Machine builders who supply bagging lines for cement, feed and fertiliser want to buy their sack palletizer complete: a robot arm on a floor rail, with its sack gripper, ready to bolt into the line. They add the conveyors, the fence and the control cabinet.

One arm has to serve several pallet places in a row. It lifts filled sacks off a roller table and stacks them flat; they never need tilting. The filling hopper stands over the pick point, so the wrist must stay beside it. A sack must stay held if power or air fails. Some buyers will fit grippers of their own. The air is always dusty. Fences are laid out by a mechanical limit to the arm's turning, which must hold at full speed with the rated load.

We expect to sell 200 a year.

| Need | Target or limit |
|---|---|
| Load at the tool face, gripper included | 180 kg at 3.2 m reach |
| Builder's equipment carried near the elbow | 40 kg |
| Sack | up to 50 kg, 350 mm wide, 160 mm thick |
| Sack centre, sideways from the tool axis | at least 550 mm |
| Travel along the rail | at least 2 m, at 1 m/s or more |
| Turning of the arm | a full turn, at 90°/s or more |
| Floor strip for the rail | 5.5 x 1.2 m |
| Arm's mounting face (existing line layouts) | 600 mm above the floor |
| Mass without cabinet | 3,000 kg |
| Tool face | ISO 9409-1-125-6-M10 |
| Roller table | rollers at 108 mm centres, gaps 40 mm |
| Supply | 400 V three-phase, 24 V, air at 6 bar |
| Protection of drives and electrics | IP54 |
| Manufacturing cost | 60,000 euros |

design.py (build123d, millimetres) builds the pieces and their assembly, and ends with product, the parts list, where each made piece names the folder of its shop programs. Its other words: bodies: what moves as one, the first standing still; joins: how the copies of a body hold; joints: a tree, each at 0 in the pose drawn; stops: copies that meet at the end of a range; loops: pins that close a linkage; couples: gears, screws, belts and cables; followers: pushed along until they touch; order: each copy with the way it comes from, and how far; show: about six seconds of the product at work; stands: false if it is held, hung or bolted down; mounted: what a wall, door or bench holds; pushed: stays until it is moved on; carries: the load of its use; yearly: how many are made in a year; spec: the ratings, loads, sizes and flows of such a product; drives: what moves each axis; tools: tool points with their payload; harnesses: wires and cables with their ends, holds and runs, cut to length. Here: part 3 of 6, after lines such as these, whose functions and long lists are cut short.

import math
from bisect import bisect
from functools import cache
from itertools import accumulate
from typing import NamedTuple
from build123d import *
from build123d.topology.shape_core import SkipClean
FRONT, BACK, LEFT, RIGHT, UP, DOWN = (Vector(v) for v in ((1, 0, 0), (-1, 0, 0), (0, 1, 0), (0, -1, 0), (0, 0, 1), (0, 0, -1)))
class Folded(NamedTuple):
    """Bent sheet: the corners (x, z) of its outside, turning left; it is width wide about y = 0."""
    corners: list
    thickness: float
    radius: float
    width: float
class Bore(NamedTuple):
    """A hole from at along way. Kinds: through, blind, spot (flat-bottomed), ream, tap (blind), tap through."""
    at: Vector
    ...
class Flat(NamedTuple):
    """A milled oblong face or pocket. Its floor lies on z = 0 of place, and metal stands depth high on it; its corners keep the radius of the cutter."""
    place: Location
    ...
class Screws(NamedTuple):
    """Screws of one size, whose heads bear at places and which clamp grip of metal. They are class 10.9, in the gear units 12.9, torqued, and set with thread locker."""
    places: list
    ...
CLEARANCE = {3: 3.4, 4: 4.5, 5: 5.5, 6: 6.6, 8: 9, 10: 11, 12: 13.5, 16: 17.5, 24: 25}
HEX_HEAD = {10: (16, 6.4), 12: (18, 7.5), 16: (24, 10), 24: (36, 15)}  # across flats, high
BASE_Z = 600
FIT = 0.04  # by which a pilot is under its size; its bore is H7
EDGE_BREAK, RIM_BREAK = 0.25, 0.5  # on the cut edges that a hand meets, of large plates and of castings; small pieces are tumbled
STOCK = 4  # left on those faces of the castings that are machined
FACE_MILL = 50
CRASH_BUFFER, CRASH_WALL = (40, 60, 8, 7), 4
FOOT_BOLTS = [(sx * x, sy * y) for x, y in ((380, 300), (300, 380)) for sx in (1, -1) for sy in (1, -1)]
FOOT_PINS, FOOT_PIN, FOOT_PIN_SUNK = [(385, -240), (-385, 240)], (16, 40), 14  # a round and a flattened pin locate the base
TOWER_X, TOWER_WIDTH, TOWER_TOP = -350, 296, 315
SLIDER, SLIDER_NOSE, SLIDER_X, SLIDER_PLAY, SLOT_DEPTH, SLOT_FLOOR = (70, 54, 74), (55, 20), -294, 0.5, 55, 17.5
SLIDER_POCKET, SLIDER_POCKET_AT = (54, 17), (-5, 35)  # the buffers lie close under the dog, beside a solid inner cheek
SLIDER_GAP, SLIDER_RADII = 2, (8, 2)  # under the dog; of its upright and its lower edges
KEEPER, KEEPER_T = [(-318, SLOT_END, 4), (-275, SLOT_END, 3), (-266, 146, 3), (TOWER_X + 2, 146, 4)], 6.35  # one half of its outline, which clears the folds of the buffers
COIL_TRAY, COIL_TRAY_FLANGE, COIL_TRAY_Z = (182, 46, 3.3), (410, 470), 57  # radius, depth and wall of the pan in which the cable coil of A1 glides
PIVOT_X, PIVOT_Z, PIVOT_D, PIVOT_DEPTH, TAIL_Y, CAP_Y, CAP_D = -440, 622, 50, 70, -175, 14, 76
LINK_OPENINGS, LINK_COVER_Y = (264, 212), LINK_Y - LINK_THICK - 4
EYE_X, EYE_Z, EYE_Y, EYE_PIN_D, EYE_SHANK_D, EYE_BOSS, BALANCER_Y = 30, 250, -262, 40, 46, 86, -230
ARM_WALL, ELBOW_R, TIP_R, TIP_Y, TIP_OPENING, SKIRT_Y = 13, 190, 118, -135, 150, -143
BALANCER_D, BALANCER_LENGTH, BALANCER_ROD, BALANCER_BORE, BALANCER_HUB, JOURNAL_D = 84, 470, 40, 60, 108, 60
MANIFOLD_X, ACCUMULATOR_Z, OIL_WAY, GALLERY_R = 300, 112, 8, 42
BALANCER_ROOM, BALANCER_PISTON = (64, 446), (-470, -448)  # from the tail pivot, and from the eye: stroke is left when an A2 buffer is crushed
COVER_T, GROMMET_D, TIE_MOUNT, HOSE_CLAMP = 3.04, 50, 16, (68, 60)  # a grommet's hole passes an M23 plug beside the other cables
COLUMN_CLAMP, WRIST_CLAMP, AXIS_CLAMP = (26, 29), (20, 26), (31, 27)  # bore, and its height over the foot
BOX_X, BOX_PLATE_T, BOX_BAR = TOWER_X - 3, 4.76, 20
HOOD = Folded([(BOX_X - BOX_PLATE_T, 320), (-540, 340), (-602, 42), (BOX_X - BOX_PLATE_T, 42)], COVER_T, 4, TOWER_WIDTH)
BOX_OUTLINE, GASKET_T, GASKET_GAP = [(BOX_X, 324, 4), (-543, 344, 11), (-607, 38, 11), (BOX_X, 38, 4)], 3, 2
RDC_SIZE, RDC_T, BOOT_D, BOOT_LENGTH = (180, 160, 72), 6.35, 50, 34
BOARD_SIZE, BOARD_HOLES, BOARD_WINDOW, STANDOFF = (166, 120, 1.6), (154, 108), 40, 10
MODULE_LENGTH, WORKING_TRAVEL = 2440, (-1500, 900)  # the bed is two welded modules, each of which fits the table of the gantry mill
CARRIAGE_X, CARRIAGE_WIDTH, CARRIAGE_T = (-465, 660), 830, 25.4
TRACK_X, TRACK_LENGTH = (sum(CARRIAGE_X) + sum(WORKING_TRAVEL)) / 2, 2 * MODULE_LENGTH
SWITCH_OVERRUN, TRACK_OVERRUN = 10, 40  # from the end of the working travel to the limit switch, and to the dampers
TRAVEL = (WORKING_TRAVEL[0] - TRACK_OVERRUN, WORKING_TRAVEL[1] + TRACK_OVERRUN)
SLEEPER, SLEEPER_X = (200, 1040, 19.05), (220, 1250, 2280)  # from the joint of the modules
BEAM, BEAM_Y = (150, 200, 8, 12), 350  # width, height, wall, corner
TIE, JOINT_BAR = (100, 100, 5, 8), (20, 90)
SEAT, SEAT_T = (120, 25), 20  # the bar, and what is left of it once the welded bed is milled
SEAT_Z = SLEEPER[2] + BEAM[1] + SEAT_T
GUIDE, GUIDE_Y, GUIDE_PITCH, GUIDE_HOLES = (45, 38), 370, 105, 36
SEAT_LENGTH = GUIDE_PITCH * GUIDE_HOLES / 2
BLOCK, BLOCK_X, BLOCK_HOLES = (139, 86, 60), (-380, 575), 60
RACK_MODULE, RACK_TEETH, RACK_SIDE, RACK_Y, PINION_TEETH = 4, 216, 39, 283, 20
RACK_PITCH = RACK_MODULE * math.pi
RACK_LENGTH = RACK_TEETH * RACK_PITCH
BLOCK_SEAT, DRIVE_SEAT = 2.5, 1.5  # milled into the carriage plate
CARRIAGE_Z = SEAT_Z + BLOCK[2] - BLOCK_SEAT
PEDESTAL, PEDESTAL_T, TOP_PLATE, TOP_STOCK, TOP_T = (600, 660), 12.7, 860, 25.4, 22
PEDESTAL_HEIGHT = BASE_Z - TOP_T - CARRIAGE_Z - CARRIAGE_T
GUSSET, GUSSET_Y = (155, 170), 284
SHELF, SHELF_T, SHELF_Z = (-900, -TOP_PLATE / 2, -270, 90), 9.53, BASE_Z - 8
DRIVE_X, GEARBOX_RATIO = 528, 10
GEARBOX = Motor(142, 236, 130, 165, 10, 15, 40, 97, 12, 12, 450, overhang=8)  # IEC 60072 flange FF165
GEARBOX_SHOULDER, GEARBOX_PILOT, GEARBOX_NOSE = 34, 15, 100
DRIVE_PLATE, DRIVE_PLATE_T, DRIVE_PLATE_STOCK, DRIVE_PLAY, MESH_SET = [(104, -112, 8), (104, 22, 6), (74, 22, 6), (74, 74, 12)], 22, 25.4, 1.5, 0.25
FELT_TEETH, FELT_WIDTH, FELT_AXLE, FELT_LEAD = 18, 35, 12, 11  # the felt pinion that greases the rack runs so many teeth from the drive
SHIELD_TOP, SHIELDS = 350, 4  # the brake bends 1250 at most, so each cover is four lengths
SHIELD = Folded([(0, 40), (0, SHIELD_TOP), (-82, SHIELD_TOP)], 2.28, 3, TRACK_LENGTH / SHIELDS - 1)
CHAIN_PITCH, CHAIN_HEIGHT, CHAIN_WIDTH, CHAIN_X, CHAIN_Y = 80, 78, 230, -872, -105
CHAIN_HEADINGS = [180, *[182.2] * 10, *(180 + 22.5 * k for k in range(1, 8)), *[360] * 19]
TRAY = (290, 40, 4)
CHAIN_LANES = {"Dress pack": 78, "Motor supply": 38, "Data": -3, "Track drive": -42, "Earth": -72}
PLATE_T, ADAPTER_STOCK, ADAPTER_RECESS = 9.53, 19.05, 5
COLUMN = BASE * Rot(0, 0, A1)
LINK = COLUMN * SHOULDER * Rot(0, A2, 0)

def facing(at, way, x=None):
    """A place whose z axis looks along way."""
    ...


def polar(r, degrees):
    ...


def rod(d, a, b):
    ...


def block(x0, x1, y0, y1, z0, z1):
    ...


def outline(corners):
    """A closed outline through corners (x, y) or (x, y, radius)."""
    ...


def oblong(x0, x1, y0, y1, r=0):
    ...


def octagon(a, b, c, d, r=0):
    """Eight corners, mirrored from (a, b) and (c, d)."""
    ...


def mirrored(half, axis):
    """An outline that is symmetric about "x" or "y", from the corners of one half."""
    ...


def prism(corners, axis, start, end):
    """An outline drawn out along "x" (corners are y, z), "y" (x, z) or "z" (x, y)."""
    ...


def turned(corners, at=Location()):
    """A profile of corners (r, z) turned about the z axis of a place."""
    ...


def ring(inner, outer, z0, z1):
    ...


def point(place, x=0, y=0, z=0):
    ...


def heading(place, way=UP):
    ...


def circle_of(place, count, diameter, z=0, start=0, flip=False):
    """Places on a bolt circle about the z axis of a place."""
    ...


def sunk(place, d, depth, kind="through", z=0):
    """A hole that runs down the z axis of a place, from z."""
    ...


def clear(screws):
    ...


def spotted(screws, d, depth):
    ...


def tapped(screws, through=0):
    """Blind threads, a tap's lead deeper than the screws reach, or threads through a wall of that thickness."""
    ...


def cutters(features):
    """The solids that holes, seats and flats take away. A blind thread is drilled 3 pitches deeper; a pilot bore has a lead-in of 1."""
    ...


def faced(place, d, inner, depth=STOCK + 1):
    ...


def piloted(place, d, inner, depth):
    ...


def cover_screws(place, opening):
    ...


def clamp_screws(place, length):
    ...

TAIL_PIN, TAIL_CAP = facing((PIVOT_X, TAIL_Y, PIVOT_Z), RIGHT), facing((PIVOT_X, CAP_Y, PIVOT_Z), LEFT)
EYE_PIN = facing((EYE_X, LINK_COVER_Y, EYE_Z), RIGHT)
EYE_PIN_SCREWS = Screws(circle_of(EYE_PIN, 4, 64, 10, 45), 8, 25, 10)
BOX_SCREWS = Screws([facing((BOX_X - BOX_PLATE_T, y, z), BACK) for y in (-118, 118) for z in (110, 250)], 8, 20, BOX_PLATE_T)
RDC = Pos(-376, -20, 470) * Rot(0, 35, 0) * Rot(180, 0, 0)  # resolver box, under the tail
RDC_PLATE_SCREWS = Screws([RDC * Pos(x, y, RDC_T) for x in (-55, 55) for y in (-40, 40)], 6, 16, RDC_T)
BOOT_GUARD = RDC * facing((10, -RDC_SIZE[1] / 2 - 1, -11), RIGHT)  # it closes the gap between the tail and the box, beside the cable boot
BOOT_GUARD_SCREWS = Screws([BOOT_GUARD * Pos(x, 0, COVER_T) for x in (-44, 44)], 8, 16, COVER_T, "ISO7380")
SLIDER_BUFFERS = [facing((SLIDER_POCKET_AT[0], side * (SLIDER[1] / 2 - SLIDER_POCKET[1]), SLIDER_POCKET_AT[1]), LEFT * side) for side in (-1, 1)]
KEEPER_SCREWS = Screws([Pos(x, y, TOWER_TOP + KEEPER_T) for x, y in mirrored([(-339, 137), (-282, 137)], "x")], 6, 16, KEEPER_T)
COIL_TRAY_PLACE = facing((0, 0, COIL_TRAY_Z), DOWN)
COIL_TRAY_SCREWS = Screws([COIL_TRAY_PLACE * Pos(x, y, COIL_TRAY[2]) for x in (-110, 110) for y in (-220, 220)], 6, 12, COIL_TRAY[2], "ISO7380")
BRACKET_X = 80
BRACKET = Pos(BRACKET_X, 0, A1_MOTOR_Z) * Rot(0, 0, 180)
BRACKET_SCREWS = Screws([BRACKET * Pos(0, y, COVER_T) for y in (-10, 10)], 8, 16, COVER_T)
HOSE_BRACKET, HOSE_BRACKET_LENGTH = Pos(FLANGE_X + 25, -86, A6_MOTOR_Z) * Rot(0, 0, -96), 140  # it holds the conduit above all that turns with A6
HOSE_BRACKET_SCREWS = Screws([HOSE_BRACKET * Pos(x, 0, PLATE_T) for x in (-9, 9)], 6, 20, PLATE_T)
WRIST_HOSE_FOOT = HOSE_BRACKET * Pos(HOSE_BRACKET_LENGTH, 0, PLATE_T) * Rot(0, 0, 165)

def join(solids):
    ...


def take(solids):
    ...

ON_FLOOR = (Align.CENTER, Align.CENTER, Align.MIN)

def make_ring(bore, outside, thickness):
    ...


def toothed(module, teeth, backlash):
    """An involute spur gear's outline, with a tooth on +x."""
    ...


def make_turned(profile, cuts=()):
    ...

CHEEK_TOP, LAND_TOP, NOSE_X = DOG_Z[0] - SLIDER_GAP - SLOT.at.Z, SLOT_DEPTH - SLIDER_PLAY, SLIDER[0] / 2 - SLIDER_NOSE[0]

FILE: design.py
SLIDER_CUTS = [*(Flat(Pos(0, 0, CHEEK_TOP), -SLIDER[0] - 4, SLIDER[0], *sorted((side * SLIDER_NOSE[1] / 2, side * (SLIDER[1] / 2 + 12))), SLIDER[2] - CHEEK_TOP) for side in (1, -1)),
               Flat(Pos(0, 0, LAND_TOP) * Rot(0, 0, 90), -SLIDER[1], SLIDER[1], -NOSE_X, SLIDER[0] / 2 + 12, SLIDER[2] - LAND_TOP),
               *(faced(p, SLIDER_POCKET[0], 0, SLIDER_POCKET[1]) for p in SLIDER_BUFFERS), sunk(SLIDER_BUFFERS[0], CRASH_BUFFER[2], SLIDER[1] - 2 * SLIDER_POCKET[1], "tap through")]  # the pockets leave room for the folds
KEEPER_PLACE = Pos(0, 0, TOWER_TOP)
KEEPER_CUTS = [sunk(KEEPER_PLACE.inverse() * p, CLEARANCE[KEEPER_SCREWS.d], KEEPER_T) for p in KEEPER_SCREWS.places]


def make_trailing_stop():
    """It slides in grease. While a buffer folds it tips until its cheek bears under the dog, which holds it down; the keeper, screwed at its ends only, gives that far."""
    with BuildPart() as slider:
        with BuildSketch():
            RectangleRounded(*SLIDER[:2], SLIDER_RADII[0])
        extrude(amount=SLIDER[2])
        fillet(slider.edges().group_by(Axis.Z)[0], SLIDER_RADII[1])
        take(cutters(SLIDER_CUTS))
    return slider.part


def make_stop_keeper():
    return make_plate(mirrored(KEEPER, "x"), KEEPER_T, cuts=KEEPER_CUTS)


COIL_TRAY_CUTS = [sunk(COIL_TRAY_PLACE.inverse() * p, CLEARANCE[COIL_TRAY_SCREWS.d], COIL_TRAY[2]) for p in COIL_TRAY_SCREWS.places]


def coil_pan(wall=0):
    """The pan bottom up, as it is formed: its inside, or with wall its outside."""
    (r, deep, _), side = COIL_TRAY, 0.9 * wall  # the sheet thins most at the side
    return turned([(0, 0), (r + 16, 0), *[(r + 16, wall)] * bool(wall), (r + 4 + side, 2 + side, 9 - wall), (r + side, deep + wall, 20 + wall), (0, deep + wall)])


def make_coil_tray():
    with BuildPart() as tray:
        Box(*COIL_TRAY_FLANGE, COIL_TRAY[2], align=ON_FLOOR)
        add(coil_pan(COIL_TRAY[2]))
        take([coil_pan(), *cutters(COIL_TRAY_CUTS)])
    return tray.part


# ---------------------------------------------------------------- Counterbalance

EYE = point(COLUMN.inverse() * LINK, EYE_X, BALANCER_Y, EYE_Z) - Vector(PIVOT_X, BALANCER_Y, PIVOT_Z)
BALANCER = Pos(PIVOT_X, BALANCER_Y, PIVOT_Z) * Rot(0, -math.degrees(math.atan2(EYE.Z, EYE.X)), 0)
ACCUMULATORS = [facing((MANIFOLD_X, 0, side * ACCUMULATOR_Z), BACK) for side in (1, -1)]
ACCUMULATOR_THREADS = [sunk(p, 20, 22, "tap through") for p in ACCUMULATORS]
CAP_T, TAIL_BEARING, EYE_BEARING, PRESS = 22, (JOURNAL_D, 95, 46), (EYE_PIN_D, 68, 38), 0.04
# The journals are hardened and ground to k6, and a screw draws the inner rings tight against a shoulder
JOURNAL_FIT, UNDERCUT = 0.015, (2.65, 0.3)
TAIL_SHIM, TAIL_SPACER, EYE_CAP = (JOURNAL_D + 0.1, 75, 1), (JOURNAL_D + 0.2, 74, BALANCER_HUB - 2 * TAIL_BEARING[2]), (50, 13)
TAIL_JOURNAL, EYE_JOURNAL = (0.5, BALANCER_HUB + TAIL_SHIM[2]), [LINK_COVER_Y - BALANCER_Y + z for z in (0.5 - EYE_BEARING[2] / 2, EYE_BEARING[2] / 2)]  # each ends 0.5 inside what it carries
TAIL_SCREW = Screws([TAIL_CAP * Pos(0, 0, CAP_T - 16)], 16, 150, CAP_Y + CAP_T - 16 - TAIL_Y - PIVOT_DEPTH)
TAIL_PIN_CUTS = [Bore(Vector(0, 0, -PIVOT_DEPTH), UP, 16, 30, "tap")]
EYE_CAP_PLACE = EYE_PIN * Pos(0, 0, EYE_JOURNAL[1] - EYE_BEARING[2] - EYE_CAP[1])
EYE_SCREW = Screws([EYE_PIN * Pos(0, 0, 3)], 12, 120, 3 - EYE_JOURNAL[1] + EYE_BEARING[2])
EYE_PIN_BORES = [sunk(Pos(0, 0, 10), CLEARANCE[EYE_SCREW.d], 10 - EYE_JOURNAL[0]), sunk(Pos(0, 0, 10), 20, 7, "spot")]
EYE_CAP_CUTS = [sunk(Pos(0, 0, EYE_CAP[1]), EYE_SCREW.d, EYE_CAP[1], "tap through")]
EYE_PIN_CUTS = [sunk(EYE_PIN.inverse() * p, CLEARANCE[8], 10) for p in EYE_PIN_SCREWS.places]
TAIL_CAP_PROFILE = [(9, 0), (CAP_D / 2, 0), (CAP_D / 2, CAP_T - 3), (CAP_D / 2 - 3, CAP_T), (13, CAP_T), (13, CAP_T - 16), (9, CAP_T - 16)]


def relieved(r, d, shoulder):
    """The end of a journal, with the groove into which the grinding wheel runs out."""
    wide, deep = UNDERCUT
    return [(r, shoulder - wide), (d / 2 - deep, shoulder - wide), (d / 2 - deep, shoulder)]


def tail_pin_profile(stock=0):
    """With stock: as it is turned, before the journal is ground."""
    shank, r, (start, head) = (PIVOT_D - FIT) / 2, (JOURNAL_D + JOURNAL_FIT) / 2 + stock, TAIL_JOURNAL
    return [(0, -PIVOT_DEPTH), (shank - 1, -PIVOT_DEPTH), (shank, 1 - PIVOT_DEPTH), (shank, start), (JOURNAL_D / 2 - 0.4, start), (r, start + 0.4 + stock), *relieved(r, JOURNAL_D, head),
            (38, head), (38, head + 9), (37, head + 10), (0, head + 10)]


def eye_pin_profile(stock=0):
    shank, r, (tip, shoulder) = (EYE_SHANK_D - FIT) / 2, (EYE_PIN_D + JOURNAL_FIT) / 2 + stock, EYE_JOURNAL
    return [(0, tip), (EYE_PIN_D / 2 - 1, tip), (r, tip + 1 + stock), *relieved(r, EYE_PIN_D, shoulder), (shank, shoulder), (shank, 0), (41, 0), (41, 9), (40, 10), (0, 10)]


def make_tail_pin():
    return make_turned(tail_pin_profile(), TAIL_PIN_CUTS)


def make_eye_pin():
    return make_turned(eye_pin_profile(), EYE_PIN_BORES + EYE_PIN_CUTS)


def make_eye_cap():
    r, high = EYE_CAP[0] / 2, EYE_CAP[1]
    return make_turned([(0, 0), (r - 2, 0), (r, 2), (r, high), (0, high)], EYE_CAP_CUTS)


def make_tail_spacer():
    return make_ring(*TAIL_SPACER)


def raceway(bearing, play=0):
    """The outside of a roller bearing's inner ring, between the ribs that guide the rollers."""
    bore, outside, width = bearing
    rib, track = (bore + outside) / 4 + 10 * play, (3 * bore + outside) / 8 + play
    return [(rib, 0), (rib, 4 + play), (track, 4 + play), (track, width - 4 - play), (rib, width - 4 - play), (rib, width)]


def make_inner_ring(bearing):
    return make_turned([(bearing[0] / 2, 0), *raceway(bearing), (bearing[0] / 2, bearing[2])])


def make_outer_ring(bearing):
    return make_turned([(bearing[1] / 2, 0), (bearing[1] / 2, bearing[2]), *raceway(bearing, 0.03)[::-1]])


def make_tail_cap():
    return make_turned(TAIL_CAP_PROFILE)


def make_balancer_barrel():
    """The oil leaves the rod side at the gland, and runs through a gallery and a ring passage to both accumulators."""
    middle, port = MANIFOLD_X + 20, BALANCER_ROOM[1] - OIL_WAY / 2 - 1
    with BuildPart() as barrel:
        add(turned([(0, -BALANCER_HUB / 2), (54, -BALANCER_HUB / 2), (54, -40), (72, -40, 10), (72, 40, 10), (54, 40), (54, BALANCER_HUB / 2), (0, BALANCER_HUB / 2)], facing((0, 0, 0), LEFT)))
        add([rod(76, (50, 0, 0), (80, 0, 0)), rod(BALANCER_D, (76, 0, 0), (BALANCER_LENGTH, 0, 0)), rod(BALANCER_D + 22, (MANIFOLD_X - 25, 0, 0), (MANIFOLD_X + 65, 0, 0))])
        add(prism(oblong(-26, 26, -ACCUMULATOR_Z - 30, ACCUMULATOR_Z + 30, 20), "x", MANIFOLD_X, MANIFOLD_X + 40))  # manifold
        add(prism(oblong(-12, 12, -GALLERY_R - 10, -BALANCER_BORE / 2, 8), "x", middle, port + 14))  # rib of the gallery
        add(turned([(0, 0), (8, 0), (8, 12), (31, 12), (31, 38, 3), (0, 38)], facing((MANIFOLD_X + 20, -26, 84), RIGHT)))  # gauge
        take([rod(TAIL_BEARING[1] - PRESS, side * (BALANCER_HUB / 2 - TAIL_BEARING[2]), side * BALANCER_HUB) for side in (LEFT, RIGHT)])
        take([rod(TAIL_BEARING[1] - 10, (0, -60, 0), (0, 60, 0)), rod(BALANCER_BORE, *(FRONT * x for x in BALANCER_ROOM)), rod(BALANCER_ROD + 0.1, (100, 0, 0), (BALANCER_LENGTH, 0, 0))])
        take([rod(OIL_WAY, (port, 0, 0), (port, 0, -GALLERY_R - 2)), rod(OIL_WAY + 1, (middle, 0, -GALLERY_R), (port + 6, 0, -GALLERY_R))])
        take(facing((middle, 0, 0), FRONT) * ring(2 * GALLERY_R - 10, 2 * GALLERY_R + 10, -5, 5))
        take([*(rod(OIL_WAY, (middle, 0, side * GALLERY_R), (middle, 0, side * ACCUMULATOR_Z)) for side in (1, -1)), *cutters(ACCUMULATOR_THREADS)])
    return barrel.part


def make_balancer_rod():
    """Its origin is the middle of its eye."""
    with BuildPart() as piston:
        add([rod(BALANCER_ROD, FRONT * BALANCER_PISTON[0], (-20, 0, 0)), rod(BALANCER_BORE - 0.1, *(FRONT * x for x in BALANCER_PISTON))])
        add(turned([(0, -31), (35, -31), (35, -24), (42, -24, 6), (42, 21, 6), (0, 21)], facing((0, 0, 0), LEFT)))
        take([rod(EYE_BEARING[1] - 8, RIGHT * 40, LEFT * 40), rod(EYE_BEARING[1] - PRESS, RIGHT * EYE_BEARING[2] / 2, LEFT * 40)])
    return piston.part


def make_accumulator():
    with BuildPart() as bulb:
        with BuildSketch(Plane.XZ):
            add(outline([(4, -16), (10, -16), (10, 0), (20, 0), (20, 22), (60, 34, 50), (60, 166, 50), (18, 178), (18, 194, 3), (0, 194), (0, 168), (52, 158, 46), (52, 42, 44), (4, 30)]))
        revolve()
    return bulb.part


# ---------------------------------------------------------------- Plates, sections and bent sheet


def make_plate(corners, thickness, windows=(), cuts=(), broken=False):
    """A plate on z = 0 inside an outline, or round with that diameter; windows are outlines too. With broken, the edges of these outlines are broken on both faces."""
    with BuildPart() as plate:
        with BuildSketch() as flat:
            add(outline(corners)) if isinstance(corners, list) else Circle(corners / 2)
            for window in windows:
                add(outline(window), mode=Mode.SUBTRACT)
        extrude(amount=thickness)
        if cuts:
            take(cutters(cuts))
        if broken:
            rims = flat.sketch.wires()
            chamfer([e for e in plate.edges().filter_by(Plane.XY) if any(rim.distance_to((*tuple(e @ 0.5)[:2], 0)) < 0.01 for rim in rims)], EDGE_BREAK)
    return plate.part


def make_bar(length, width, height, wall=0, corner=0, cuts=()):
    """A flat bar or box section, centred, along x."""
    with BuildPart() as bar:
        with BuildSketch(Plane.YZ):
            add(outline(oblong(-width / 2, width / 2, -height / 2, height / 2, corner)))
            if wall:
                add(outline(oblong(wall - width / 2, width / 2 - wall, wall - height / 2, height / 2 - wall, max(corner - wall, 0))), mode=Mode.SUBTRACT)
        extrude(amount=length / 2, both=True)
        if cuts:
            take(cutters(cuts))
    return bar.part


def leg(sheet, k, along, y=0):
    """A place on the outside of a leg of bent sheet: x runs along the leg and z looks out."""
    a, b = (Vector(x, y, z) for x, z in sheet.corners[k:k + 2])
    way = (b - a).normalized()
    return facing(a + way * along, LEFT.cross(way), way)


def bent(sheet):
    last = len(sheet.corners) - 1
    outside, inside = [], []
    for k, (x, z) in enumerate(sheet.corners):
        u, v = heading(leg(sheet, max(k - 1, 0), 0)), heading(leg(sheet, min(k, last - 1), 0))
        shift, is_bend = (u + v) * (sheet.thickness / (1 + u.dot(v))), 0 < k < last
        outside.append((x, z, is_bend * (sheet.radius + sheet.thickness)))
        inside.append((x - shift.X, z - shift.Z, is_bend * sheet.radius))
    return prism(outside + inside[::-1], "y", -sheet.width / 2, sheet.width / 2)


def within(place, screws):
    """The same screws, in the coordinates of the piece that stands at place."""
    return screws._replace(places=[place.inverse() * p for p in screws.places])


def grid(place, x, y, z=0):
    return [place * Pos(sx * x / 2, sy * y / 2, z) for sx in (-1, 1) for sy in (-1, 1)]


# ---------------------------------------------------------------- Covers, connector box and resolver box

COVER_THREADS = tapped(clamp_screws(Pos(0, 0, COVER_T), 10), COVER_T)[:2]


def make_cover(opening, broken=False):
    """Half of a round cover: the two halves close round the harness once it is laid"""
    with BuildPart() as cover:
        with BuildSketch():
            Circle(opening / 2 + 19)
            Circle(GROMMET_D / 2, mode=Mode.SUBTRACT)
            split(bisect_by=Plane.XZ.offset(-0.15), keep=Keep.BOTTOM)
        extrude(amount=COVER_T)
        if broken:
            chamfer(cover.edges().filter_by(Plane.XY), EDGE_BREAK)
        take(cutters(clear(cover_screws(Location(), opening))[:3] + COVER_THREADS))
    return cover.part


def make_shoulder_cover(broken=True):
    return make_cover(LINK_OPENINGS[0], broken)


def make_elbow_cover():
    return make_cover(LINK_OPENINGS[1])


def make_tip_cover():
    return make_cover(TIP_OPENING)


POWER_SOCKET, DATA_SOCKET = leg(HOOD, 1, 90, -45), leg(HOOD, 1, 172, -108)
POWER_GLAND = Pos(50, 0, 86) * Rot(0, 60, 0)
BLANKS = [leg(HOOD, 1, along, -112) for along in (45, 95)]
POWER_SOCKET_SCREWS = Screws(grid(POWER_SOCKET, 130, 32, 4), 4, 14, 4 + COVER_T)  # Han 24 B
DATA_SOCKET_SCREWS = Screws(grid(DATA_SOCKET, 22.6, 22.6, 3), 3, 6, 3)  # M23 square flange
BOX_BAR_LENGTH = HOOD.width + 2 * GASKET_GAP  # the covers seat on the bars, which sets the squeeze of the gaskets
BOX_BARS = [leg(HOOD, k, along) * Pos(0, 0, -COVER_T - BOX_BAR / 2) * Rot(0, 0, 90) for k, along in ((0, 40), (0, 128), (2, 42), (2, 178))]
BOX_COVER_SCREWS = Screws([p * facing((side * (BOX_BAR_LENGTH / 2 + COVER_T), 0, 0), FRONT * side) for side in (1, -1) for p in BOX_BARS], 6, 16, COVER_T, "ISO7380")
BOX_PLATE = facing((BOX_X, 0, 0), BACK, RIGHT)
# The earth bar stands on the floor of the box. It takes every earth conductor under a screw of its own, and the screens of the five motor cables in clamps
EARTH_BAR, BAR_POST, SCREEN_CLAMP = (280, 25, 8), (6, 10, 30), (11.7, 13)  # a post's thread, flats and height; a clamp's bore and its height
EARTH_BAR_PLACE = Pos(-488, 0, HOOD.corners[-1][1] + COVER_T + BAR_POST[2] + EARTH_BAR[2] / 2) * Rot(0, 0, 90)
BAR_SCREWS = Screws([EARTH_BAR_PLACE * Pos(x, 0, EARTH_BAR[2] / 2) for x in (-130, 130)], BAR_POST[0], 16, EARTH_BAR[2])
BAR_POSTS = [p * Pos(0, 0, -EARTH_BAR[2] - BAR_POST[2]) for p in BAR_SCREWS.places]
SCREEN_CLAMPS = [EARTH_BAR_PLACE * Pos(20 * k - 80, 0, EARTH_BAR[2] / 2) * Rot(0, 0, 90) for k in range(5)]
TERMINAL_SCREWS = Screws([EARTH_BAR_PLACE * Pos(x, 0, EARTH_BAR[2] / 2 + 1.2) for x in (-115, -101, *range(26, 111, 14))], 5, 8, 1.2)
EARTH_BAR_CUTS = [*clear(within(EARTH_BAR_PLACE, BAR_SCREWS)), *tapped(within(EARTH_BAR_PLACE, TERMINAL_SCREWS), EARTH_BAR[2]), *(sunk(EARTH_BAR_PLACE.inverse() * p, 4, EARTH_BAR[2], "tap through") for p in SCREEN_CLAMPS)]
BOX_CLAMP, BOX_EARTH = Pos(40, 96, BOX_PLATE_T), Pos(-60, 205, BOX_PLATE_T)
BOX_PLATE_THREADS = [sunk(BOX_EARTH, 8, BOX_PLATE_T, "tap through"), *tapped(clamp_screws(BOX_CLAMP, 10), BOX_PLATE_T)]
BOX_COVERS = [facing((0, y, 0), RIGHT) for y in (-BOX_BAR_LENGTH / 2, BOX_BAR_LENGTH / 2 + COVER_T)]
BOX_GASKETS = [BOX_COVERS[0] * Pos(0, 0, -GASKET_T), BOX_COVERS[1] * Pos(0, 0, COVER_T)]
HOOD_CUTS = [sunk(DATA_SOCKET, 20.5, COVER_T), *(sunk(p, 32, COVER_T) for p in BLANKS), *clear(POWER_SOCKET_SCREWS), *tapped(DATA_SOCKET_SCREWS, COVER_T),
             *(sunk(p, BAR_POST[0], COVER_T, "tap through") for p in BAR_POSTS)]
HOOD_WINDOW = oblong(-56, 56, -18, 18, 3)
BOX_BAR_CUTS = [Bore(FRONT * side * BOX_BAR_LENGTH / 2, BACK * side, 6, 15, "tap") for side in (1, -1)]


def make_box_hood():
    with BuildPart() as hood:
        add(bent(HOOD))
        take([POWER_SOCKET * prism(HOOD_WINDOW, "z", -5, 1), *cutters(HOOD_CUTS)])
    return hood.part


def make_box_plate():
    return make_plate(oblong(-HOOD.width / 2, HOOD.width / 2, HOOD.corners[-1][1] - 4, HOOD.corners[0][1] + 4), BOX_PLATE_T,
                      cuts=[sunk(BOX_CLAMP, GROMMET_D, BOX_PLATE_T), *clear(within(BOX_PLATE, BOX_SCREWS)), *BOX_PLATE_THREADS])


def make_box_bar():
    return make_bar(BOX_BAR_LENGTH, BOX_BAR, BOX_BAR, cuts=BOX_BAR_CUTS)


def make_box_cover(broken=True):
    return make_plate(BOX_OUTLINE, COVER_T, cuts=[Bore(Vector(p.position.X, p.position.Z), UP, CLEARANCE[6], COVER_T) for p in BOX_BARS], broken=broken)


def make_box_gasket():
    with BuildPart() as gasket:
        with BuildSketch():
            add(outline(BOX_OUTLINE))
            add(Face(outline([corner[:2] for corner in BOX_OUTLINE]).outer_wire().offset_2d(-14)), mode=Mode.SUBTRACT)
            for bar in BOX_BARS:
                with Locations((bar.position.X, bar.position.Z)):
                    Rectangle(BOX_BAR + 0.6, BOX_BAR + 0.6, rotation=-heading(bar).get_angle(UP), mode=Mode.SUBTRACT)
        extrude(amount=GASKET_T)
    return gasket.part


def make_earth_bar():
    return make_bar(*EARTH_BAR, cuts=EARTH_BAR_CUTS)


def make_screen_clamp():
    """A screw presses its sprung saddle on the bared screen; the cable runs along its x axis. They are one piece"""
    bore, high = SCREEN_CLAMP
    with BuildPart() as clamp:
        add([prism(oblong(-8.5, 8.5, 0, high + 10, 2), "x", -5, 5), rod(4, (0, 0, -7), (0, 0, 0)), rod(9, (0, 0, high + 10), (0, 0, high + 16))])
        take(rod(bore, (-5, 0, high), (5, 0, high)))
    return clamp.part


def make_power_socket():
    with BuildPart() as socket:
        add([prism(oblong(-71, 71, -22, 22, 5), "z", 0, 4), prism(oblong(-60, 60, -21.5, 21.5, 5), "z", 4, 28), block(-52, 52, -17, 17, -12, 0)])
        take(cutters(clear(within(POWER_SOCKET, POWER_SOCKET_SCREWS))))
    return socket.part


def make_power_plug():
    with BuildPart() as plug:
        add(prism([(-60, 28), (60, 28), (60, 70), (40, 104, 8), (-56, 104, 8)], "y", -21.5, 21.5))
        add(turned([(0, -12), (20, -12), (20, 14), (17, 14), (17, 30, 5), (0, 30)], POWER_GLAND))
        for side in (1, -1):
            add(prism([(-70, 52, 5), (-70, 38, 5), (-10, 8, 6), (14, 8, 8), (14, 52, 8)], "y", side * 21.5, side * 25))  # locking lever
    return plug.part


def make_data_socket():
    with BuildPart() as socket:
        add([prism(oblong(-14, 14, -14, 14, 2.5), "z", 0, 3), rod(23, (0, 0, 0), (0, 0, 22)), rod(20, (0, 0, -10), (0, 0, 0))])
        take([ring(16, 20, 10, 22), *cutters(clear(within(DATA_SOCKET, DATA_SOCKET_SCREWS)))])
    return socket.part


def make_blanking_plug():
    return make_turned([(0, -8), (15, -8), (16.7, -COVER_T), (16, -COVER_T), (16, 0), (19.5, 0), (19.5, 4, 2), (0, 4)])


RDC_BOX_SCREWS = Screws(grid(RDC, RDC_SIZE[0] - 18, RDC_SIZE[1] - 18, RDC_T + 14), 5, 20, 14)
BOARD = RDC * Pos(0, 0, RDC_T + STANDOFF)  # on the fixed plate: the box comes off as a lid and leaves the plugs free
BOARD_SCREWS = Screws(grid(BOARD, *BOARD_HOLES, BOARD_SIZE[2]), 3, 6, BOARD_SIZE[2])
STANDOFFS = grid(Location(), *BOARD_HOLES, RDC_T)
RDC_PLATE_CUTS = [Bore(Vector(), UP, BOOT_D, RDC_T), *clear(within(RDC, RDC_PLATE_SCREWS)), *tapped(within(RDC, RDC_BOX_SCREWS), RDC_T), *(sunk(p, 3, RDC_T, "tap through") for p in STANDOFFS)]


CABLE_BRACKET = Folded([(-13, 0), (18, 0), (BRACKET_X - AXIS_CLAMP[1], 32), (BRACKET_X - AXIS_CLAMP[1], 70)], COVER_T, 4, 38)
AXIS_FOOT = BRACKET * leg(CABLE_BRACKET, 2, 22)
CABLE_BRACKET_CUTS = [sunk(BRACKET.inverse() * p * Pos(0, 0, -COVER_T) * Rot(180, 0, 0), CLEARANCE[8], COVER_T) for p in BRACKET_SCREWS.places] + [sunk(BRACKET.inverse() * AXIS_FOOT, CLEARANCE[8], COVER_T)]
HOSE_BRACKET_CUTS = [*clear(within(HOSE_BRACKET, HOSE_BRACKET_SCREWS)), sunk(HOSE_BRACKET.inverse() * WRIST_HOSE_FOOT, 8, PLATE_T, "tap through")]


def make_cable_bracket():
    with BuildPart() as bracket:
        add(bent(CABLE_BRACKET))
        take(cutters(CABLE_BRACKET_CUTS))
    return bracket.part


def make_hose_bracket():
    return make_plate(oblong(-20, HOSE_BRACKET_LENGTH + 16, -15, 15, 12), PLATE_T, cuts=HOSE_BRACKET_CUTS)


def make_resolver_plate():
    return make_plate(oblong(-RDC_SIZE[0] / 2, RDC_SIZE[0] / 2, -RDC_SIZE[1] / 2, RDC_SIZE[1] / 2, 8), RDC_T, cuts=RDC_PLATE_CUTS)


def make_boot_guard():
    return make_plate(oblong(-54, 54, -8, 22, 6), COVER_T, cuts=clear(within(BOOT_GUARD, BOOT_GUARD_SCREWS)))


def make_resolver_box():
    length, width, height = RDC_SIZE
    screws = within(RDC, RDC_BOX_SCREWS)
    with BuildPart() as box:
        with BuildSketch(Plane.XY.offset(RDC_T)):
            RectangleRounded(length, width, 8)
        extrude(amount=height)
        with BuildSketch(Plane.XY.offset(RDC_T)):
            Rectangle(length - 7, width - 7)
            with GridLocations(length, width, 2, 2):
                RectangleRounded(36, 36, 8, mode=Mode.SUBTRACT)
        extrude(amount=height - 4, mode=Mode.SUBTRACT)
        add([rod(28, (x, -width / 2, 42), (x, -width / 2 - 4, 42)) for x in (-30, 30)])  # blanked entries
        take(cutters([*spotted(screws, 11, height), *clear(screws)]))
    return box.part


def make_resolver_board():
    length, width, thickness = BOARD_SIZE
    return make_plate(oblong(-length / 2, length / 2, -width / 2, width / 2), thickness, cuts=[Bore(Vector(), UP, BOARD_WINDOW, thickness), *(sunk(p, 3.2, thickness) for p in within(BOARD, BOARD_SCREWS).places)])


# ---------------------------------------------------------------- Track and carriage

DRIVE_PLACE = Pos(DRIVE_X, RACK_Y - RACK_MODULE * PINION_TEETH / 2 + MESH_SET, CARRIAGE_Z + CARRIAGE_T - DRIVE_SEAT)
TRACK_DRIVE = DRIVE_PLACE * Pos(0, 0, DRIVE_PLATE_T)
DRIVE_WASHER = (13, 24, 2.5)
DRIVE_WASHERS = grid(TRACK_DRIVE * Pos(0, -45), 174, 90)
DRIVE_BOLTS = Screws([p * Pos(0, 0, DRIVE_WASHER[2]) for p in DRIVE_WASHERS], 12, 45, DRIVE_PLATE_T + DRIVE_WASHER[2], "ISO4017")
JACK, JACK_LUG = DRIVE_PLACE * facing((0, DRIVE_PLATE[0][1], 12), RIGHT), (50, 20, 25)  # the screw is turned out of the plate until its head bears on the lug, and locked by its nut
JACK_SCREW = Screws([JACK * Pos(0, 0, 14)], 10, 30, 14, "ISO4017")
JACK_LUG_PLACE = Pos(DRIVE_X, point(JACK_SCREW.places[0], z=HEX_HEAD[JACK_SCREW.d][1] + JACK_LUG[1] / 2).Y, CARRIAGE_Z + CARRIAGE_T + JACK_LUG[2] / 2)
FELT = Pos(DRIVE_X - FELT_LEAD * RACK_PITCH, RACK_Y - RACK_MODULE * FELT_TEETH / 2, CARRIAGE_Z) * Rot(180, 0, 90)
FELT_DROP = CARRIAGE_Z - SEAT_Z - (RACK_SIDE + FELT_WIDTH) / 2
TRACK_MOTOR_PLACE = TRACK_DRIVE * Pos(0, 0, GEARBOX.length) * Rot(0, 0, 90)
GEARBOX_SCREWS = Screws(circle_of(TRACK_DRIVE, 4, GEARBOX.bolt_circle, GEARBOX.flange, 45), GEARBOX.screw, 35, GEARBOX.flange)
STOP_X = (CARRIAGE_X[0] + TRAVEL[0], CARRIAGE_X[1] + TRAVEL[1])
STOP, DAMPER_D, DAMPER_NOSE, DAMPER_TAIL, DAMPER_NUT, DAMPER_Z = (70, 120, 106), 64, 100, 125, (76, 9.5), 66
STOPS = [Pos(x - way * (DAMPER_NOSE + STOP[0] / 2), side * BEAM_Y, SEAT_Z) * Rot(0, 0, 90 - 90 * way) for side in (1, -1) for x, way in zip(STOP_X, (1, -1))]
STOP_SCREWS = Screws([p for stop in STOPS for p in grid(stop, 42, 92, STOP[2] - 15)], 12, 110, STOP[2] - 15)
DAMPER_FOOT = facing((STOP[0] / 2, 0, DAMPER_Z), FRONT)
GUIDE_SCREWS = Screws([Pos(TRACK_X + GUIDE_PITCH * (k - (GUIDE_HOLES - 1) / 2), side * GUIDE_Y, SEAT_Z + 21) for side in (1, -1) for k in range(GUIDE_HOLES)], 12, 40, 21)
RACK = Pos(DRIVE_X - 27 * RACK_PITCH, RACK_Y, SEAT_Z)
RACK_SCREWS = Screws([Pos(TRACK_X + 25 + GUIDE_PITCH * k, RACK_Y + 21, SEAT_Z + RACK_SIDE - 11) for k in range(-8, 17, 2)], 10, 45, RACK_SIDE - 11)
# Two switches ride over the rack's back and open where it ends; the first is also the track's zero
SWITCH_THREAD, SWITCH_GAP = (18, 1), 3
LIMIT_SWITCHES = [Pos(RACK.position.X + way * (RACK_LENGTH / 2 - SWITCH_OVERRUN) - end, RACK_Y + 23, CARRIAGE_Z + CARRIAGE_T) for end, way in zip(WORKING_TRAVEL, (-1, 1))]
SWITCH_REACH, SWITCH_TOP = CARRIAGE_Z + CARRIAGE_T - SEAT_Z - RACK_SIDE - SWITCH_GAP, 28
BLOCKS = [Pos(x, side * GUIDE_Y, SEAT_Z) * Rot(0, 0, 180 * (x < 0)) for side in (1, -1) for x in BLOCK_X]
BLOCK_SCREWS = Screws(sorted((p for b in BLOCKS for p in grid(b, BLOCK_HOLES, BLOCK_HOLES, BLOCK[2] - BLOCK_SEAT + CARRIAGE_T)), key=lambda p: abs(p.position.Y)), 10, 35, CARRIAGE_T - BLOCK_SEAT)  # the inner ones go in first
MODULES = (1, -1)  # the way along x in which each runs from their joint
BEAMS = [[Pos(TRACK_X + way * MODULE_LENGTH / 2, side * BEAM_Y, SLEEPER[2] + BEAM[1] / 2) * Rot(0, 0, 90 - 90 * side) for side in (1, -1)] for way in MODULES]
FAR_SEATS, NEAR_SEATS = ([Pos(TRACK_X + way * SEAT_LENGTH / 2, side * BEAM_Y, SEAT_Z - SEAT_T + SEAT[1] / 2) for way in MODULES] for side in (1, -1))
SHIELD_PLACES = [Pos(TRACK_X + TRACK_LENGTH / SHIELDS * (k + 0.5 - SHIELDS / 2), side * (BEAM_Y + BEAM[0] / 2 + SHIELD.thickness)) * Rot(0, 0, 90 * side) for side in (1, -1) for k in range(SHIELDS)]
SHIELD_HOLES = [leg(SHIELD, 0, 30, y) for y in (-480, 0, 480)]
SHIELD_SCREWS = Screws([p * h for p in SHIELD_PLACES for h in SHIELD_HOLES], 6, 12, SHIELD.thickness, "ISO7380")
CHAIN_PIVOTS = list(accumulate((Vector(x, 0, z) for x, z in (polar(CHAIN_PITCH, a) for a in CHAIN_HEADINGS)), initial=Vector(CHAIN_X, 0, SHELF_Z + CHAIN_HEIGHT / 2)))
TRAY_Z = CHAIN_PIVOTS[-1].Z - CHAIN_HEIGHT / 2 - TRAY[2]
TRAY_PLACE, TRAY_LENGTH = Pos(TRACK_X, CHAIN_Y, TRAY_Z), TRACK_LENGTH - 40
TIES = [[Pos(TRACK_X + way * x, 0, TRAY_Z - TIE[1] / 2) * Rot(0, 0, 90) for x in SLEEPER_X] for way in MODULES]
TRAY_SCREWS = Screws([Pos(tie.position.X, CHAIN_Y + side * (TRAY[0] / 2 - 15), TRAY_Z + TRAY[2]) for ties in TIES for tie in ties for side in (1, -1)], 6, 12, TRAY[2], "ISO7380")
JOINT_BARS = [Pos(TRACK_X + way * JOINT_BAR[0] / 2, 0, TRAY_Z - PLATE_T - 4 - JOINT_BAR[1] / 2) * Rot(0, 0, 90) for way in MODULES]
JOINT_BOLTS = Screws([JOINT_BARS[0] * facing((x, -JOINT_BAR[0] / 2, 0), RIGHT) for x in (-220, -150, 150, 220)], 16, 60, JOINT_BAR[0], "ISO4017")
CHAIN_SCREWS = Screws([Pos(p + Vector(95, CHAIN_Y + y, 4 - CHAIN_HEIGHT / 2)) for p in (CHAIN_PIVOTS[0], CHAIN_PIVOTS[-1]) for y in (-92, 92)], 8, 16, 4)
MOVING_TIES, FIXED_TIES = ([Pos(p + Vector(-15, CHAIN_Y + y, -CHAIN_HEIGHT / 2)) for y in CHAIN_LANES.values()] for p in (CHAIN_PIVOTS[0], CHAIN_PIVOTS[-1]))
CARRIAGE, TOP, SHELF_PLACE = Pos(0, 0, CARRIAGE_Z), Pos(0, 0, BASE_Z - TOP_T), Pos(0, 0, SHELF_Z - SHELF_T)


def some(screws, start, count):
    return screws._replace(places=screws.places[start:start + count])


BEAM_CUTS = [b for b in tapped(within(BEAMS[0][0], some(SHIELD_SCREWS, 0, 3 * SHIELDS)), BEAM[2]) if abs(b.at.X) < MODULE_LENGTH / 2]
TIE_CUTS, JOINT_BAR_CUTS = tapped(within(TIES[0][0], some(TRAY_SCREWS, 0, 2)), TIE[2]), clear(within(JOINT_BARS[0], JOINT_BOLTS))

# Each module is milled after welding. The far seat keeps a rib, against which the master guide and the rack are set; the near guide is lined up by the carriage
SEAT_FACE, SEAT_END, SEAT_EDGE = Pos(0, 0, SEAT_T - SEAT[1] / 2), SEAT_LENGTH / 2 + FACE_MILL + 5, SEAT[0] / 2 + FACE_MILL / 2
RIB_Y = (RACK_Y + RACK_SIDE - RACK_MODULE - BEAM_Y, GUIDE_Y - GUIDE[0] / 2 - BEAM_Y)


def seat_cuts(place, strips):
    """The milled strips of the seat at place, and the threads of the screws that stand on it."""
    holes = [b for screws in (GUIDE_SCREWS, RACK_SCREWS) for b in tapped(within(place, screws), SEAT_T) if abs(b.at.X) < SEAT_LENGTH / 2 and abs(b.at.Y) < SEAT[0] / 2]
    return [Flat(SEAT_FACE, -SEAT_END, SEAT_END, *strip, SEAT[1] - SEAT_T, FACE_MILL) for strip in strips] + holes


NEAR_SEAT_CUTS = seat_cuts(NEAR_SEATS[0], [(-SEAT_EDGE, SEAT_EDGE)])
FAR_SEAT_CUTS = seat_cuts(FAR_SEATS[0], [(-SEAT_EDGE, RIB_Y[0]), (RIB_Y[1], SEAT_EDGE)])
STOP_PAD, STOP_PAD_LENGTH = Pos(0, 0, -SEAT_T / 2), 80
STOP_PAD_CUTS = tapped(within(STOPS[0] * STOP_PAD, some(STOP_SCREWS, 0, 4)), SEAT_T)
TRAY_HOLES = [TRAY_PLACE.inverse() * p for p in (*FIXED_TIES, *(screw * Pos(0, 0, -CHAIN_SCREWS.grip) for screw in CHAIN_SCREWS.places[2:]))]
TRAY_CUTS = [sunk(p, CLEARANCE[8], TRAY[2]) for p in TRAY_HOLES] + clear(within(TRAY_PLACE, TRAY_SCREWS))
TRAY_PAD = Pos(CHAIN_PIVOTS[-1].X - TRACK_X, 0, -PLATE_T)  # under the tray; it has the threads for the fixed end of the chain
TRAY_PAD_CUTS = [sunk(TRAY_PAD.inverse() * p, 8, PLATE_T, "tap through", -TRAY[2]) for p in TRAY_HOLES]
END_PLATES = [facing((TRACK_X + way * TRACK_LENGTH / 2, 0, 0), FRONT * way, LEFT * way) for way in MODULES]
TRACK_EARTH = Pos(120, 80, PLATE_T)
END_PLATE_CUTS = [sunk(TRACK_EARTH, 8, PLATE_T, "tap through")]
STOP_CUTS = [*spotted(within(STOPS[0], some(STOP_SCREWS, 0, 4)), 20, STOP[2] - STOP_SCREWS.grip), *clear(within(STOPS[0], some(STOP_SCREWS, 0, 4))), piloted(DAMPER_FOOT, DAMPER_D + 0.5, 50, STOP[0] + 0.5)]
CARRIAGE_FIXTURE = [Bore(Vector(x, y), UP, 9, CARRIAGE_T) for x, y in mirrored([(-450, 306), (646, 250)], "x")]  # they lie clear of the pedestal's top, for the pillars of the fixture
# The seat of the drive is milled in the loose plate. The welded carriage is milled on top for the robot, and underneath for the blocks, with a shoulder for the far pair
BLOCK_FLATS = [Flat(facing((0, 0, BLOCK_SEAT), DOWN), CARRIAGE_X[0] - FACE_MILL, CARRIAGE_X[1] + FACE_MILL + 5, *sorted((-side * (GUIDE_Y - BLOCK[1] / 2 - room), -side * (CARRIAGE_WIDTH / 2 + 4))), BLOCK_SEAT, FACE_MILL)
               for side, room in ((1, 0), (-1, 2))]
DRIVE_FLATS = [Flat(CARRIAGE.inverse() * DRIVE_PLACE, -x - 3, x + 3, DRIVE_PLATE[0][1] - 4, y + 4, DRIVE_SEAT) for x, y, _ in DRIVE_PLATE[1::2]]
DRIVE_CUTS = [*DRIVE_FLATS, *tapped(within(CARRIAGE, DRIVE_BOLTS), CARRIAGE_T - DRIVE_SEAT)]
PINION_WINDOW = Bore(Vector(DRIVE_X, DRIVE_PLACE.position.Y), UP, GEARBOX_NOSE + 10, CARRIAGE_T)
CARRIAGE_CUTS = [*BLOCK_FLATS, *(Bore(b.at + b.way * b.depth, UP, b.d, b.depth) for b in clear(within(CARRIAGE, BLOCK_SCREWS))), Bore(FELT.position - CARRIAGE.position, UP, 10, CARRIAGE_T, "tap through"),
                 *(Bore(Vector(p.position.X, p.position.Y), UP, SWITCH_THREAD[0], CARRIAGE_T, "tap through", SWITCH_THREAD[1]) for p in LIMIT_SWITCHES)]
DRIVE_PLATE_CUTS = [piloted(Pos(0, 0, DRIVE_PLATE_T), GEARBOX.spigot, GEARBOX.spigot - 2 * STOCK, DRIVE_PLATE_T), *tapped(within(DRIVE_PLACE, GEARBOX_SCREWS), DRIVE_PLATE_T),
                    *(sunk(DRIVE_PLACE.inverse() * p, DRIVE_BOLTS.d + 2 * DRIVE_PLAY, DRIVE_PLATE_T) for p in DRIVE_WASHERS), *tapped(within(DRIVE_PLACE, JACK_SCREW))]
TOP_ISLAND = 250  # under the hollow of the base, the plate stays as rolled
TOP_FLATS = [Flat(Rot(0, 0, turn) * Pos(0, 0, TOP_T), -TOP_PLATE / 2 - FACE_MILL - 5, TOP_ISLAND + FACE_MILL / 2 + 5, TOP_ISLAND, TOP_PLATE / 2 + 10, TOP_STOCK - TOP_T, FACE_MILL) for turn in range(0, 360, 90)]
TOP_FIXTURE = [Bore(p.position, UP, 9, TOP_STOCK) for p in grid(Location(), 360, 400)]  # over the window of the carriage plate, for the tie rods of the fixture
TOP_CUTS = [*(Bore(Vector(x, y, TOP_T), DOWN, CLEARANCE[24], TOP_T) for x, y in FOOT_BOLTS), *(Bore(Vector(x, y, TOP_T), DOWN, FOOT_PIN[0], FOOT_PIN_SUNK, "ream") for x, y in FOOT_PINS),
            *(Bore(Vector(x, -TOP_PLATE / 2, TOP_T / 2), LEFT, 8, 16, "tap") for x in (-130, 0, 130))]
SHELF_CUTS = tapped(within(SHELF_PLACE, some(CHAIN_SCREWS, 0, 2)), SHELF_T) + [sunk(SHELF_PLACE.inverse() * p, 8, SHELF_T, "tap through") for p in MOVING_TIES]
SHELF_HOSE_FOOT = facing((-755, SHELF[3] - 20, SHELF_Z + 135), RIGHT, (6, 0, 5))
HOSE_LUG = facing(point(SHELF_HOSE_FOOT, z=-PLATE_T), RIGHT)
HOSE_LUG_CUTS = [sunk(Pos(0, 0, PLATE_T), 8, PLATE_T, "tap through")]
SHELF_WINDOW = oblong(-735, -560, -175, -115, 25)  # way of the track motor's cables
PEDESTAL_ENDS = [facing((way * (PEDESTAL[0] / 2 - 10), 0, CARRIAGE_Z + CARRIAGE_T), BACK * way, RIGHT * way) for way in (1, -1)]
PEDESTAL_GROMMET = facing((-150, PEDESTAL_HEIGHT - 90, 0), DOWN)
LIFTING_HOLE = Bore(Vector(-255, PEDESTAL_HEIGHT - 50), UP, 50, PEDESTAL_T)
TIE_LENGTH = 2 * BEAM_Y - BEAM[0]


def make_sleeper(broken=True):
    width, length, thickness = SLEEPER
    return make_plate(oblong(-width / 2, width / 2, -length / 2, length / 2, 15), thickness, cuts=[Bore(p.position, UP, 30, thickness) for p in grid(Location(), width - 90, length - 90)], broken=broken)


def make_beam():
    return make_bar(MODULE_LENGTH, *BEAM, BEAM_CUTS)


def make_tie():
    return make_bar(TIE_LENGTH, *TIE, TIE_CUTS)


def make_joint_bar():
    return make_bar(TIE_LENGTH, *JOINT_BAR, cuts=JOINT_BAR_CUTS)


def make_near_seat():
    return make_bar(SEAT_LENGTH, *SEAT, cuts=NEAR_SEAT_CUTS)


def make_far_seat():
    return make_bar(SEAT_LENGTH, *SEAT, cuts=FAR_SEAT_CUTS)


def make_stop_pad():
    return make_bar(STOP_PAD_LENGTH, SEAT[0], SEAT_T, cuts=STOP_PAD_CUTS)


def make_end_plate(broken=True):
    """It closes both beams, and is notched between them for the cables."""
    outer, inner, top = BEAM_Y + BEAM[0] / 2 + 8, BEAM_Y - BEAM[0] / 2 - 8, SEAT_Z + 8
    half = [(outer, SLEEPER[2] - 8, 10), (outer, top, 10), (inner, top, 10), (inner, TRAY_Z - 10, 30)]
    vents = [Bore(Vector(side * BEAM_Y, 60), UP, 16, PLATE_T) for side in (1, -1)]
    return make_plate(mirrored(half, "y"), PLATE_T, cuts=vents + END_PLATE_CUTS, broken=broken)


def make_chain_tray():
    width, height, wall = TRAY
    with BuildPart() as tray:
        with BuildSketch(Plane.YZ):
            add(outline(oblong(-width / 2, width / 2, 0, height)))
            add(outline(oblong(wall - width / 2, width / 2 - wall, wall, height)), mode=Mode.SUBTRACT)
        extrude(amount=TRAY_LENGTH / 2, both=True)
        chamfer(tray.edges().filter_by(Axis.X).group_by(Axis.Z)[-1] + tray.edges().filter_by(Plane.YZ), EDGE_BREAK)
        take(cutters(TRAY_CUTS))
    return tray.part


def make_tray_pad():
    return make_plate(oblong(-35, 115, -CHAIN_WIDTH / 2, CHAIN_WIDTH / 2, 8), PLATE_T, cuts=TRAY_PAD_CUTS)


def make_track_damper():
    """Two of them take the 2200 J of a carriage that runs away at full speed and full thrust."""
    r, (nut, high) = DAMPER_D / 2, DAMPER_NUT
    return make_turned([(0, -DAMPER_TAIL), (r - 1, -DAMPER_TAIL), (r, 1 - DAMPER_TAIL), (r, 0), (nut / 2, 0), (nut / 2, high), (r, high), (r, 15), (10, 15), (10, DAMPER_NOSE - 30),
                        (24, DAMPER_NOSE - 30), (24, DAMPER_NOSE, 2), (0, DAMPER_NOSE)])


def make_damper_nut():
    across, high = DAMPER_NUT
    with BuildPart() as nut:
        with BuildSketch():
            Circle(across / 2)
            Circle(DAMPER_D / 2, mode=Mode.SUBTRACT)
            with PolarLocations(across / 2, 4):
                Rectangle(5, 6, mode=Mode.SUBTRACT)
        extrude(amount=high)
    return nut.part


def make_limit_switch():
    r = SWITCH_THREAD[0] / 2
    with BuildPart() as switch:
        add(turned([(0, -SWITCH_REACH), (r, -SWITCH_REACH), (r, 16), (6, 16), (6, SWITCH_TOP), (0, SWITCH_TOP)]))
        with BuildSketch():
            RegularPolygon(12, 6, major_radius=False)
        extrude(amount=4)
    return switch.part


def make_end_stop():
    with BuildPart() as stop:
        Box(*STOP, align=ON_FLOOR)
        take(cutters(STOP_CUTS))
    return stop.part


SHIELD_CUTS = [sunk(p, CLEARANCE[6], SHIELD.thickness) for p in SHIELD_HOLES]


def make_track_cover():
    with BuildPart() as cover:
        add(bent(SHIELD))
        along = cover.edges().filter_by(Axis.Y)
        chamfer(along.group_by(Axis.X)[0] + along.group_by(Axis.Z)[0] + cover.edges().filter_by(Plane.XZ), EDGE_BREAK)
        take(cutters(SHIELD_CUTS))
    return cover.part


def guide_section(play=0):
    a, top = GUIDE[0] / 2 + play, GUIDE[1] + play
    half = [(a, 0), (a, 14), (a - 5, 19), (a - 5, 24), (a, 29), (a, top - 4), (a - 4, top)]
    return half + [(-y, z) for y, z in half[::-1]]


def make_guide():
    half = GUIDE_PITCH * (GUIDE_HOLES - 1) / 2 + 22.5
    screws = within(Pos(TRACK_X, GUIDE_Y, SEAT_Z), some(GUIDE_SCREWS, 0, GUIDE_HOLES))
    with BuildPart() as guide:
        add(prism(guide_section(), "x", -half, half))
        take(cutters(spotted(screws, 20, 17) + clear(screws)))
    return guide.part


BLOCK_THREADS = [sunk(p, 10, 17, "tap through") for p in grid(Location(), BLOCK_HOLES, BLOCK_HOLES, BLOCK[2])]


def make_guide_block():
    length, width, height = BLOCK
    with BuildPart() as runner:
        add([block(-48.5, 48.5, -width / 2, width / 2, 9.5, height), block(-length / 2, length / 2, 1 - width / 2, width / 2 - 1, 9.5, height - 2)])
        add(turned([(0, 0), (4, 0), (4, 4), (2, 5), (3.2, 8), (2, 11), (0, 11)], facing((length / 2, 0, height - 11), FRONT)))  # grease nipple
        take([prism(guide_section(0.04), "x", -length, length), *cutters(BLOCK_THREADS)])
    return runner.part


def make_rack():
    """Its pitch line lies on y = 0, with a gap at x = 0."""
    pitch, slope, m = RACK_PITCH, math.tan(math.radians(20)), RACK_MODULE
    flanks = [(pitch * (k + 0.5) - RACK_LENGTH / 2 + side * (pitch / 4 + slope * y), y) for k in range(RACK_TEETH) for side, y in ((-1, 1.25 * m), (-1, -m), (1, -m), (1, 1.25 * m))]
    screws = within(RACK, RACK_SCREWS)
    with BuildPart() as rack:
        with BuildSketch():
            add(outline([(-RACK_LENGTH / 2, RACK_SIDE - m), (-RACK_LENGTH / 2, 1.25 * m), *flanks, (RACK_LENGTH / 2, 1.25 * m), (RACK_LENGTH / 2, RACK_SIDE - m)]))
        extrude(amount=RACK_SIDE)
        take(cutters(spotted(screws, 18, 11) + clear(screws)))
    return rack.part


def make_carriage_plate(cuts=CARRIAGE_FIXTURE + DRIVE_CUTS + CARRIAGE_CUTS, broken=True):
    return make_plate(oblong(*CARRIAGE_X, -CARRIAGE_WIDTH / 2, CARRIAGE_WIDTH / 2, 20), CARRIAGE_T, [oblong(-220, 220, -240, 240, 60)], [PINION_WINDOW, *cuts], broken)


def make_drive_plate():
    return make_plate(mirrored(DRIVE_PLATE, "y"), DRIVE_PLATE_T, cuts=DRIVE_PLATE_CUTS, broken=True)


def make_jack_lug():
    return make_bar(*JACK_LUG)


def make_felt_pinion():
    with BuildPart() as pinion:
        with BuildSketch(Plane.XY.offset(FELT_DROP)):
            add(toothed(RACK_MODULE, FELT_TEETH, 0.1))
            Circle(FELT_AXLE / 2 + 0.05, mode=Mode.SUBTRACT)
        extrude(amount=FELT_WIDTH)
    return pinion.part


def make_felt_axle():
    """The lubricant comes down its bore and leaves by a cross hole inside the felt."""
    r, start, end, middle = FELT_AXLE / 2, FELT_DROP - 0.2, FELT_DROP + FELT_WIDTH + 0.2, FELT_DROP + FELT_WIDTH / 2
    with BuildPart() as axle:
        add(turned([(0, -12), (5, -12), (5, 0), (r, 0), (r, end), (11, end), (11, end + 2), (0, end + 2)]))
        with BuildSketch():
            RegularPolygon(11, 6, major_radius=False)
        extrude(amount=start)
        take([rod(4, (0, 0, -12), (0, 0, middle + 3)), rod(3, (-r, 0, middle), (r, 0, middle))])
    return axle.part


def make_lubricator():
    with BuildPart() as cartridge:
        add(turned([(2, -11), (5, -11), (5, 0), (8, 0), (8, 12), (24, 24, 4), (24, 76), (22, 76), (22, 88, 3), (0, 88), (0, 10), (2, 10)]))
        with BuildSketch():
            RegularPolygon(8.5, 6, major_radius=False)
        extrude(amount=8)
    return cartridge.part


def make_pedestal_side(broken=True):
    return make_plate(oblong(-PEDESTAL[0] / 2, PEDESTAL[0] / 2, 0, PEDESTAL_HEIGHT), PEDESTAL_T, broken=broken)


def make_pedestal_end():
    half = PEDESTAL[1] / 2 - PEDESTAL_T
    return make_plate(oblong(-half, half, 0, PEDESTAL_HEIGHT), PEDESTAL_T, cuts=[sunk(PEDESTAL_GROMMET, GROMMET_D, PEDESTAL_T), LIFTING_HOLE])


def make_pedestal_gusset():
    long, high = GUSSET
    return make_plate([(12, 0), (long, 0), (long, 12), (12, high), (0, high), (0, 12)], PEDESTAL_T)


def make_pedestal_top(cuts=TOP_FIXTURE + TOP_FLATS + TOP_CUTS, broken=True):
    """The middle hole drains it."""
    half = TOP_PLATE / 2
    return make_plate(octagon(half - 105, half, half, half - 105), TOP_STOCK, cuts=[Bore(Vector(), UP, 60, TOP_STOCK), *cuts], broken=broken)


def make_chain_shelf(broken=True):
    x0, x1, y0, y1 = SHELF
    return make_plate([(x0, y0, 15), (x1, y0), (x1, y1), (x0, y1, 15)], SHELF_T, [SHELF_WINDOW], SHELF_CUTS, broken)


def make_hose_lug():
    foot = SHELF_Z - HOSE_LUG.position.Z
    return make_plate([(-25, foot), (45, foot), (15, 15, 12), (-15, 15, 12)], PLATE_T, cuts=HOSE_LUG_CUTS)


def make_shelf_gusset():
    wall, step, under = -PEDESTAL[0] / 2 + 10, -TOP_PLATE / 2, BASE_Z - TOP_T
    return make_plate([(wall, under - 110), (wall, under), (step, under), (step, SHELF_Z - SHELF_T), (-620, SHELF_Z - SHELF_T), (-620, under - 15)], PLATE_T)


def make_drag_chain():
    r, half = CHAIN_HEIGHT / 2, CHAIN_WIDTH / 2
    links = [Pos(p.X, p.Z) * Rot(0, 0, a) for p, a in zip(CHAIN_PIVOTS, CHAIN_HEADINGS)]
    ends = [Pos(p.X, p.Z) for p in (CHAIN_PIVOTS[0], CHAIN_PIVOTS[-1])]
    with BuildSketch() as cheek:
        Circle(r - 1)
        add(outline(oblong(0, CHAIN_PITCH - 18, -r, r)))
        with Locations((CHAIN_PITCH, 0)):
            Circle(r + 0.5, mode=Mode.SUBTRACT)
    with BuildSketch() as band:
        add([p * outline(oblong(3 - r, CHAIN_PITCH + r - 3, 2 - r, r - 2, r - 3)) for p in links] + [p * outline(oblong(0, 115, 2 - r, r - 2)) for p in ends])
    with BuildPart() as chain:
        parts = [Solid.extrude(Plane.XZ.offset(half - 10) * (p * outline(oblong(8, CHAIN_PITCH - 8, z, z + 5))), LEFT * (CHAIN_WIDTH - 20)) for p in links[1:-1] for z in (-r, r - 5)]  # lids
        parts += [Solid.extrude(Plane.XZ.offset(half - 10) * (p * outline(oblong(45, 115, -r, 4 - r))), LEFT * (CHAIN_WIDTH - 20)) for p in ends]  # end brackets
        for side in (1, -1):
            parts.append(Solid.extrude(Plane.XZ.offset(side * (half - 10)) * band.face(), RIGHT * side * 5))
            parts += [Solid.extrude(Plane.XZ.offset(side * (half - 5)) * (p * cheek.face()), RIGHT * side * 5) for p in links]
            parts += [rod(28, p + RIGHT * side * half, p + RIGHT * side * (half + 2)) for p in CHAIN_PIVOTS[:-1]]  # pivot caps
        join(parts)
        take(cutters(clear(within(Pos(0, CHAIN_Y), CHAIN_SCREWS))))
    return chain.part
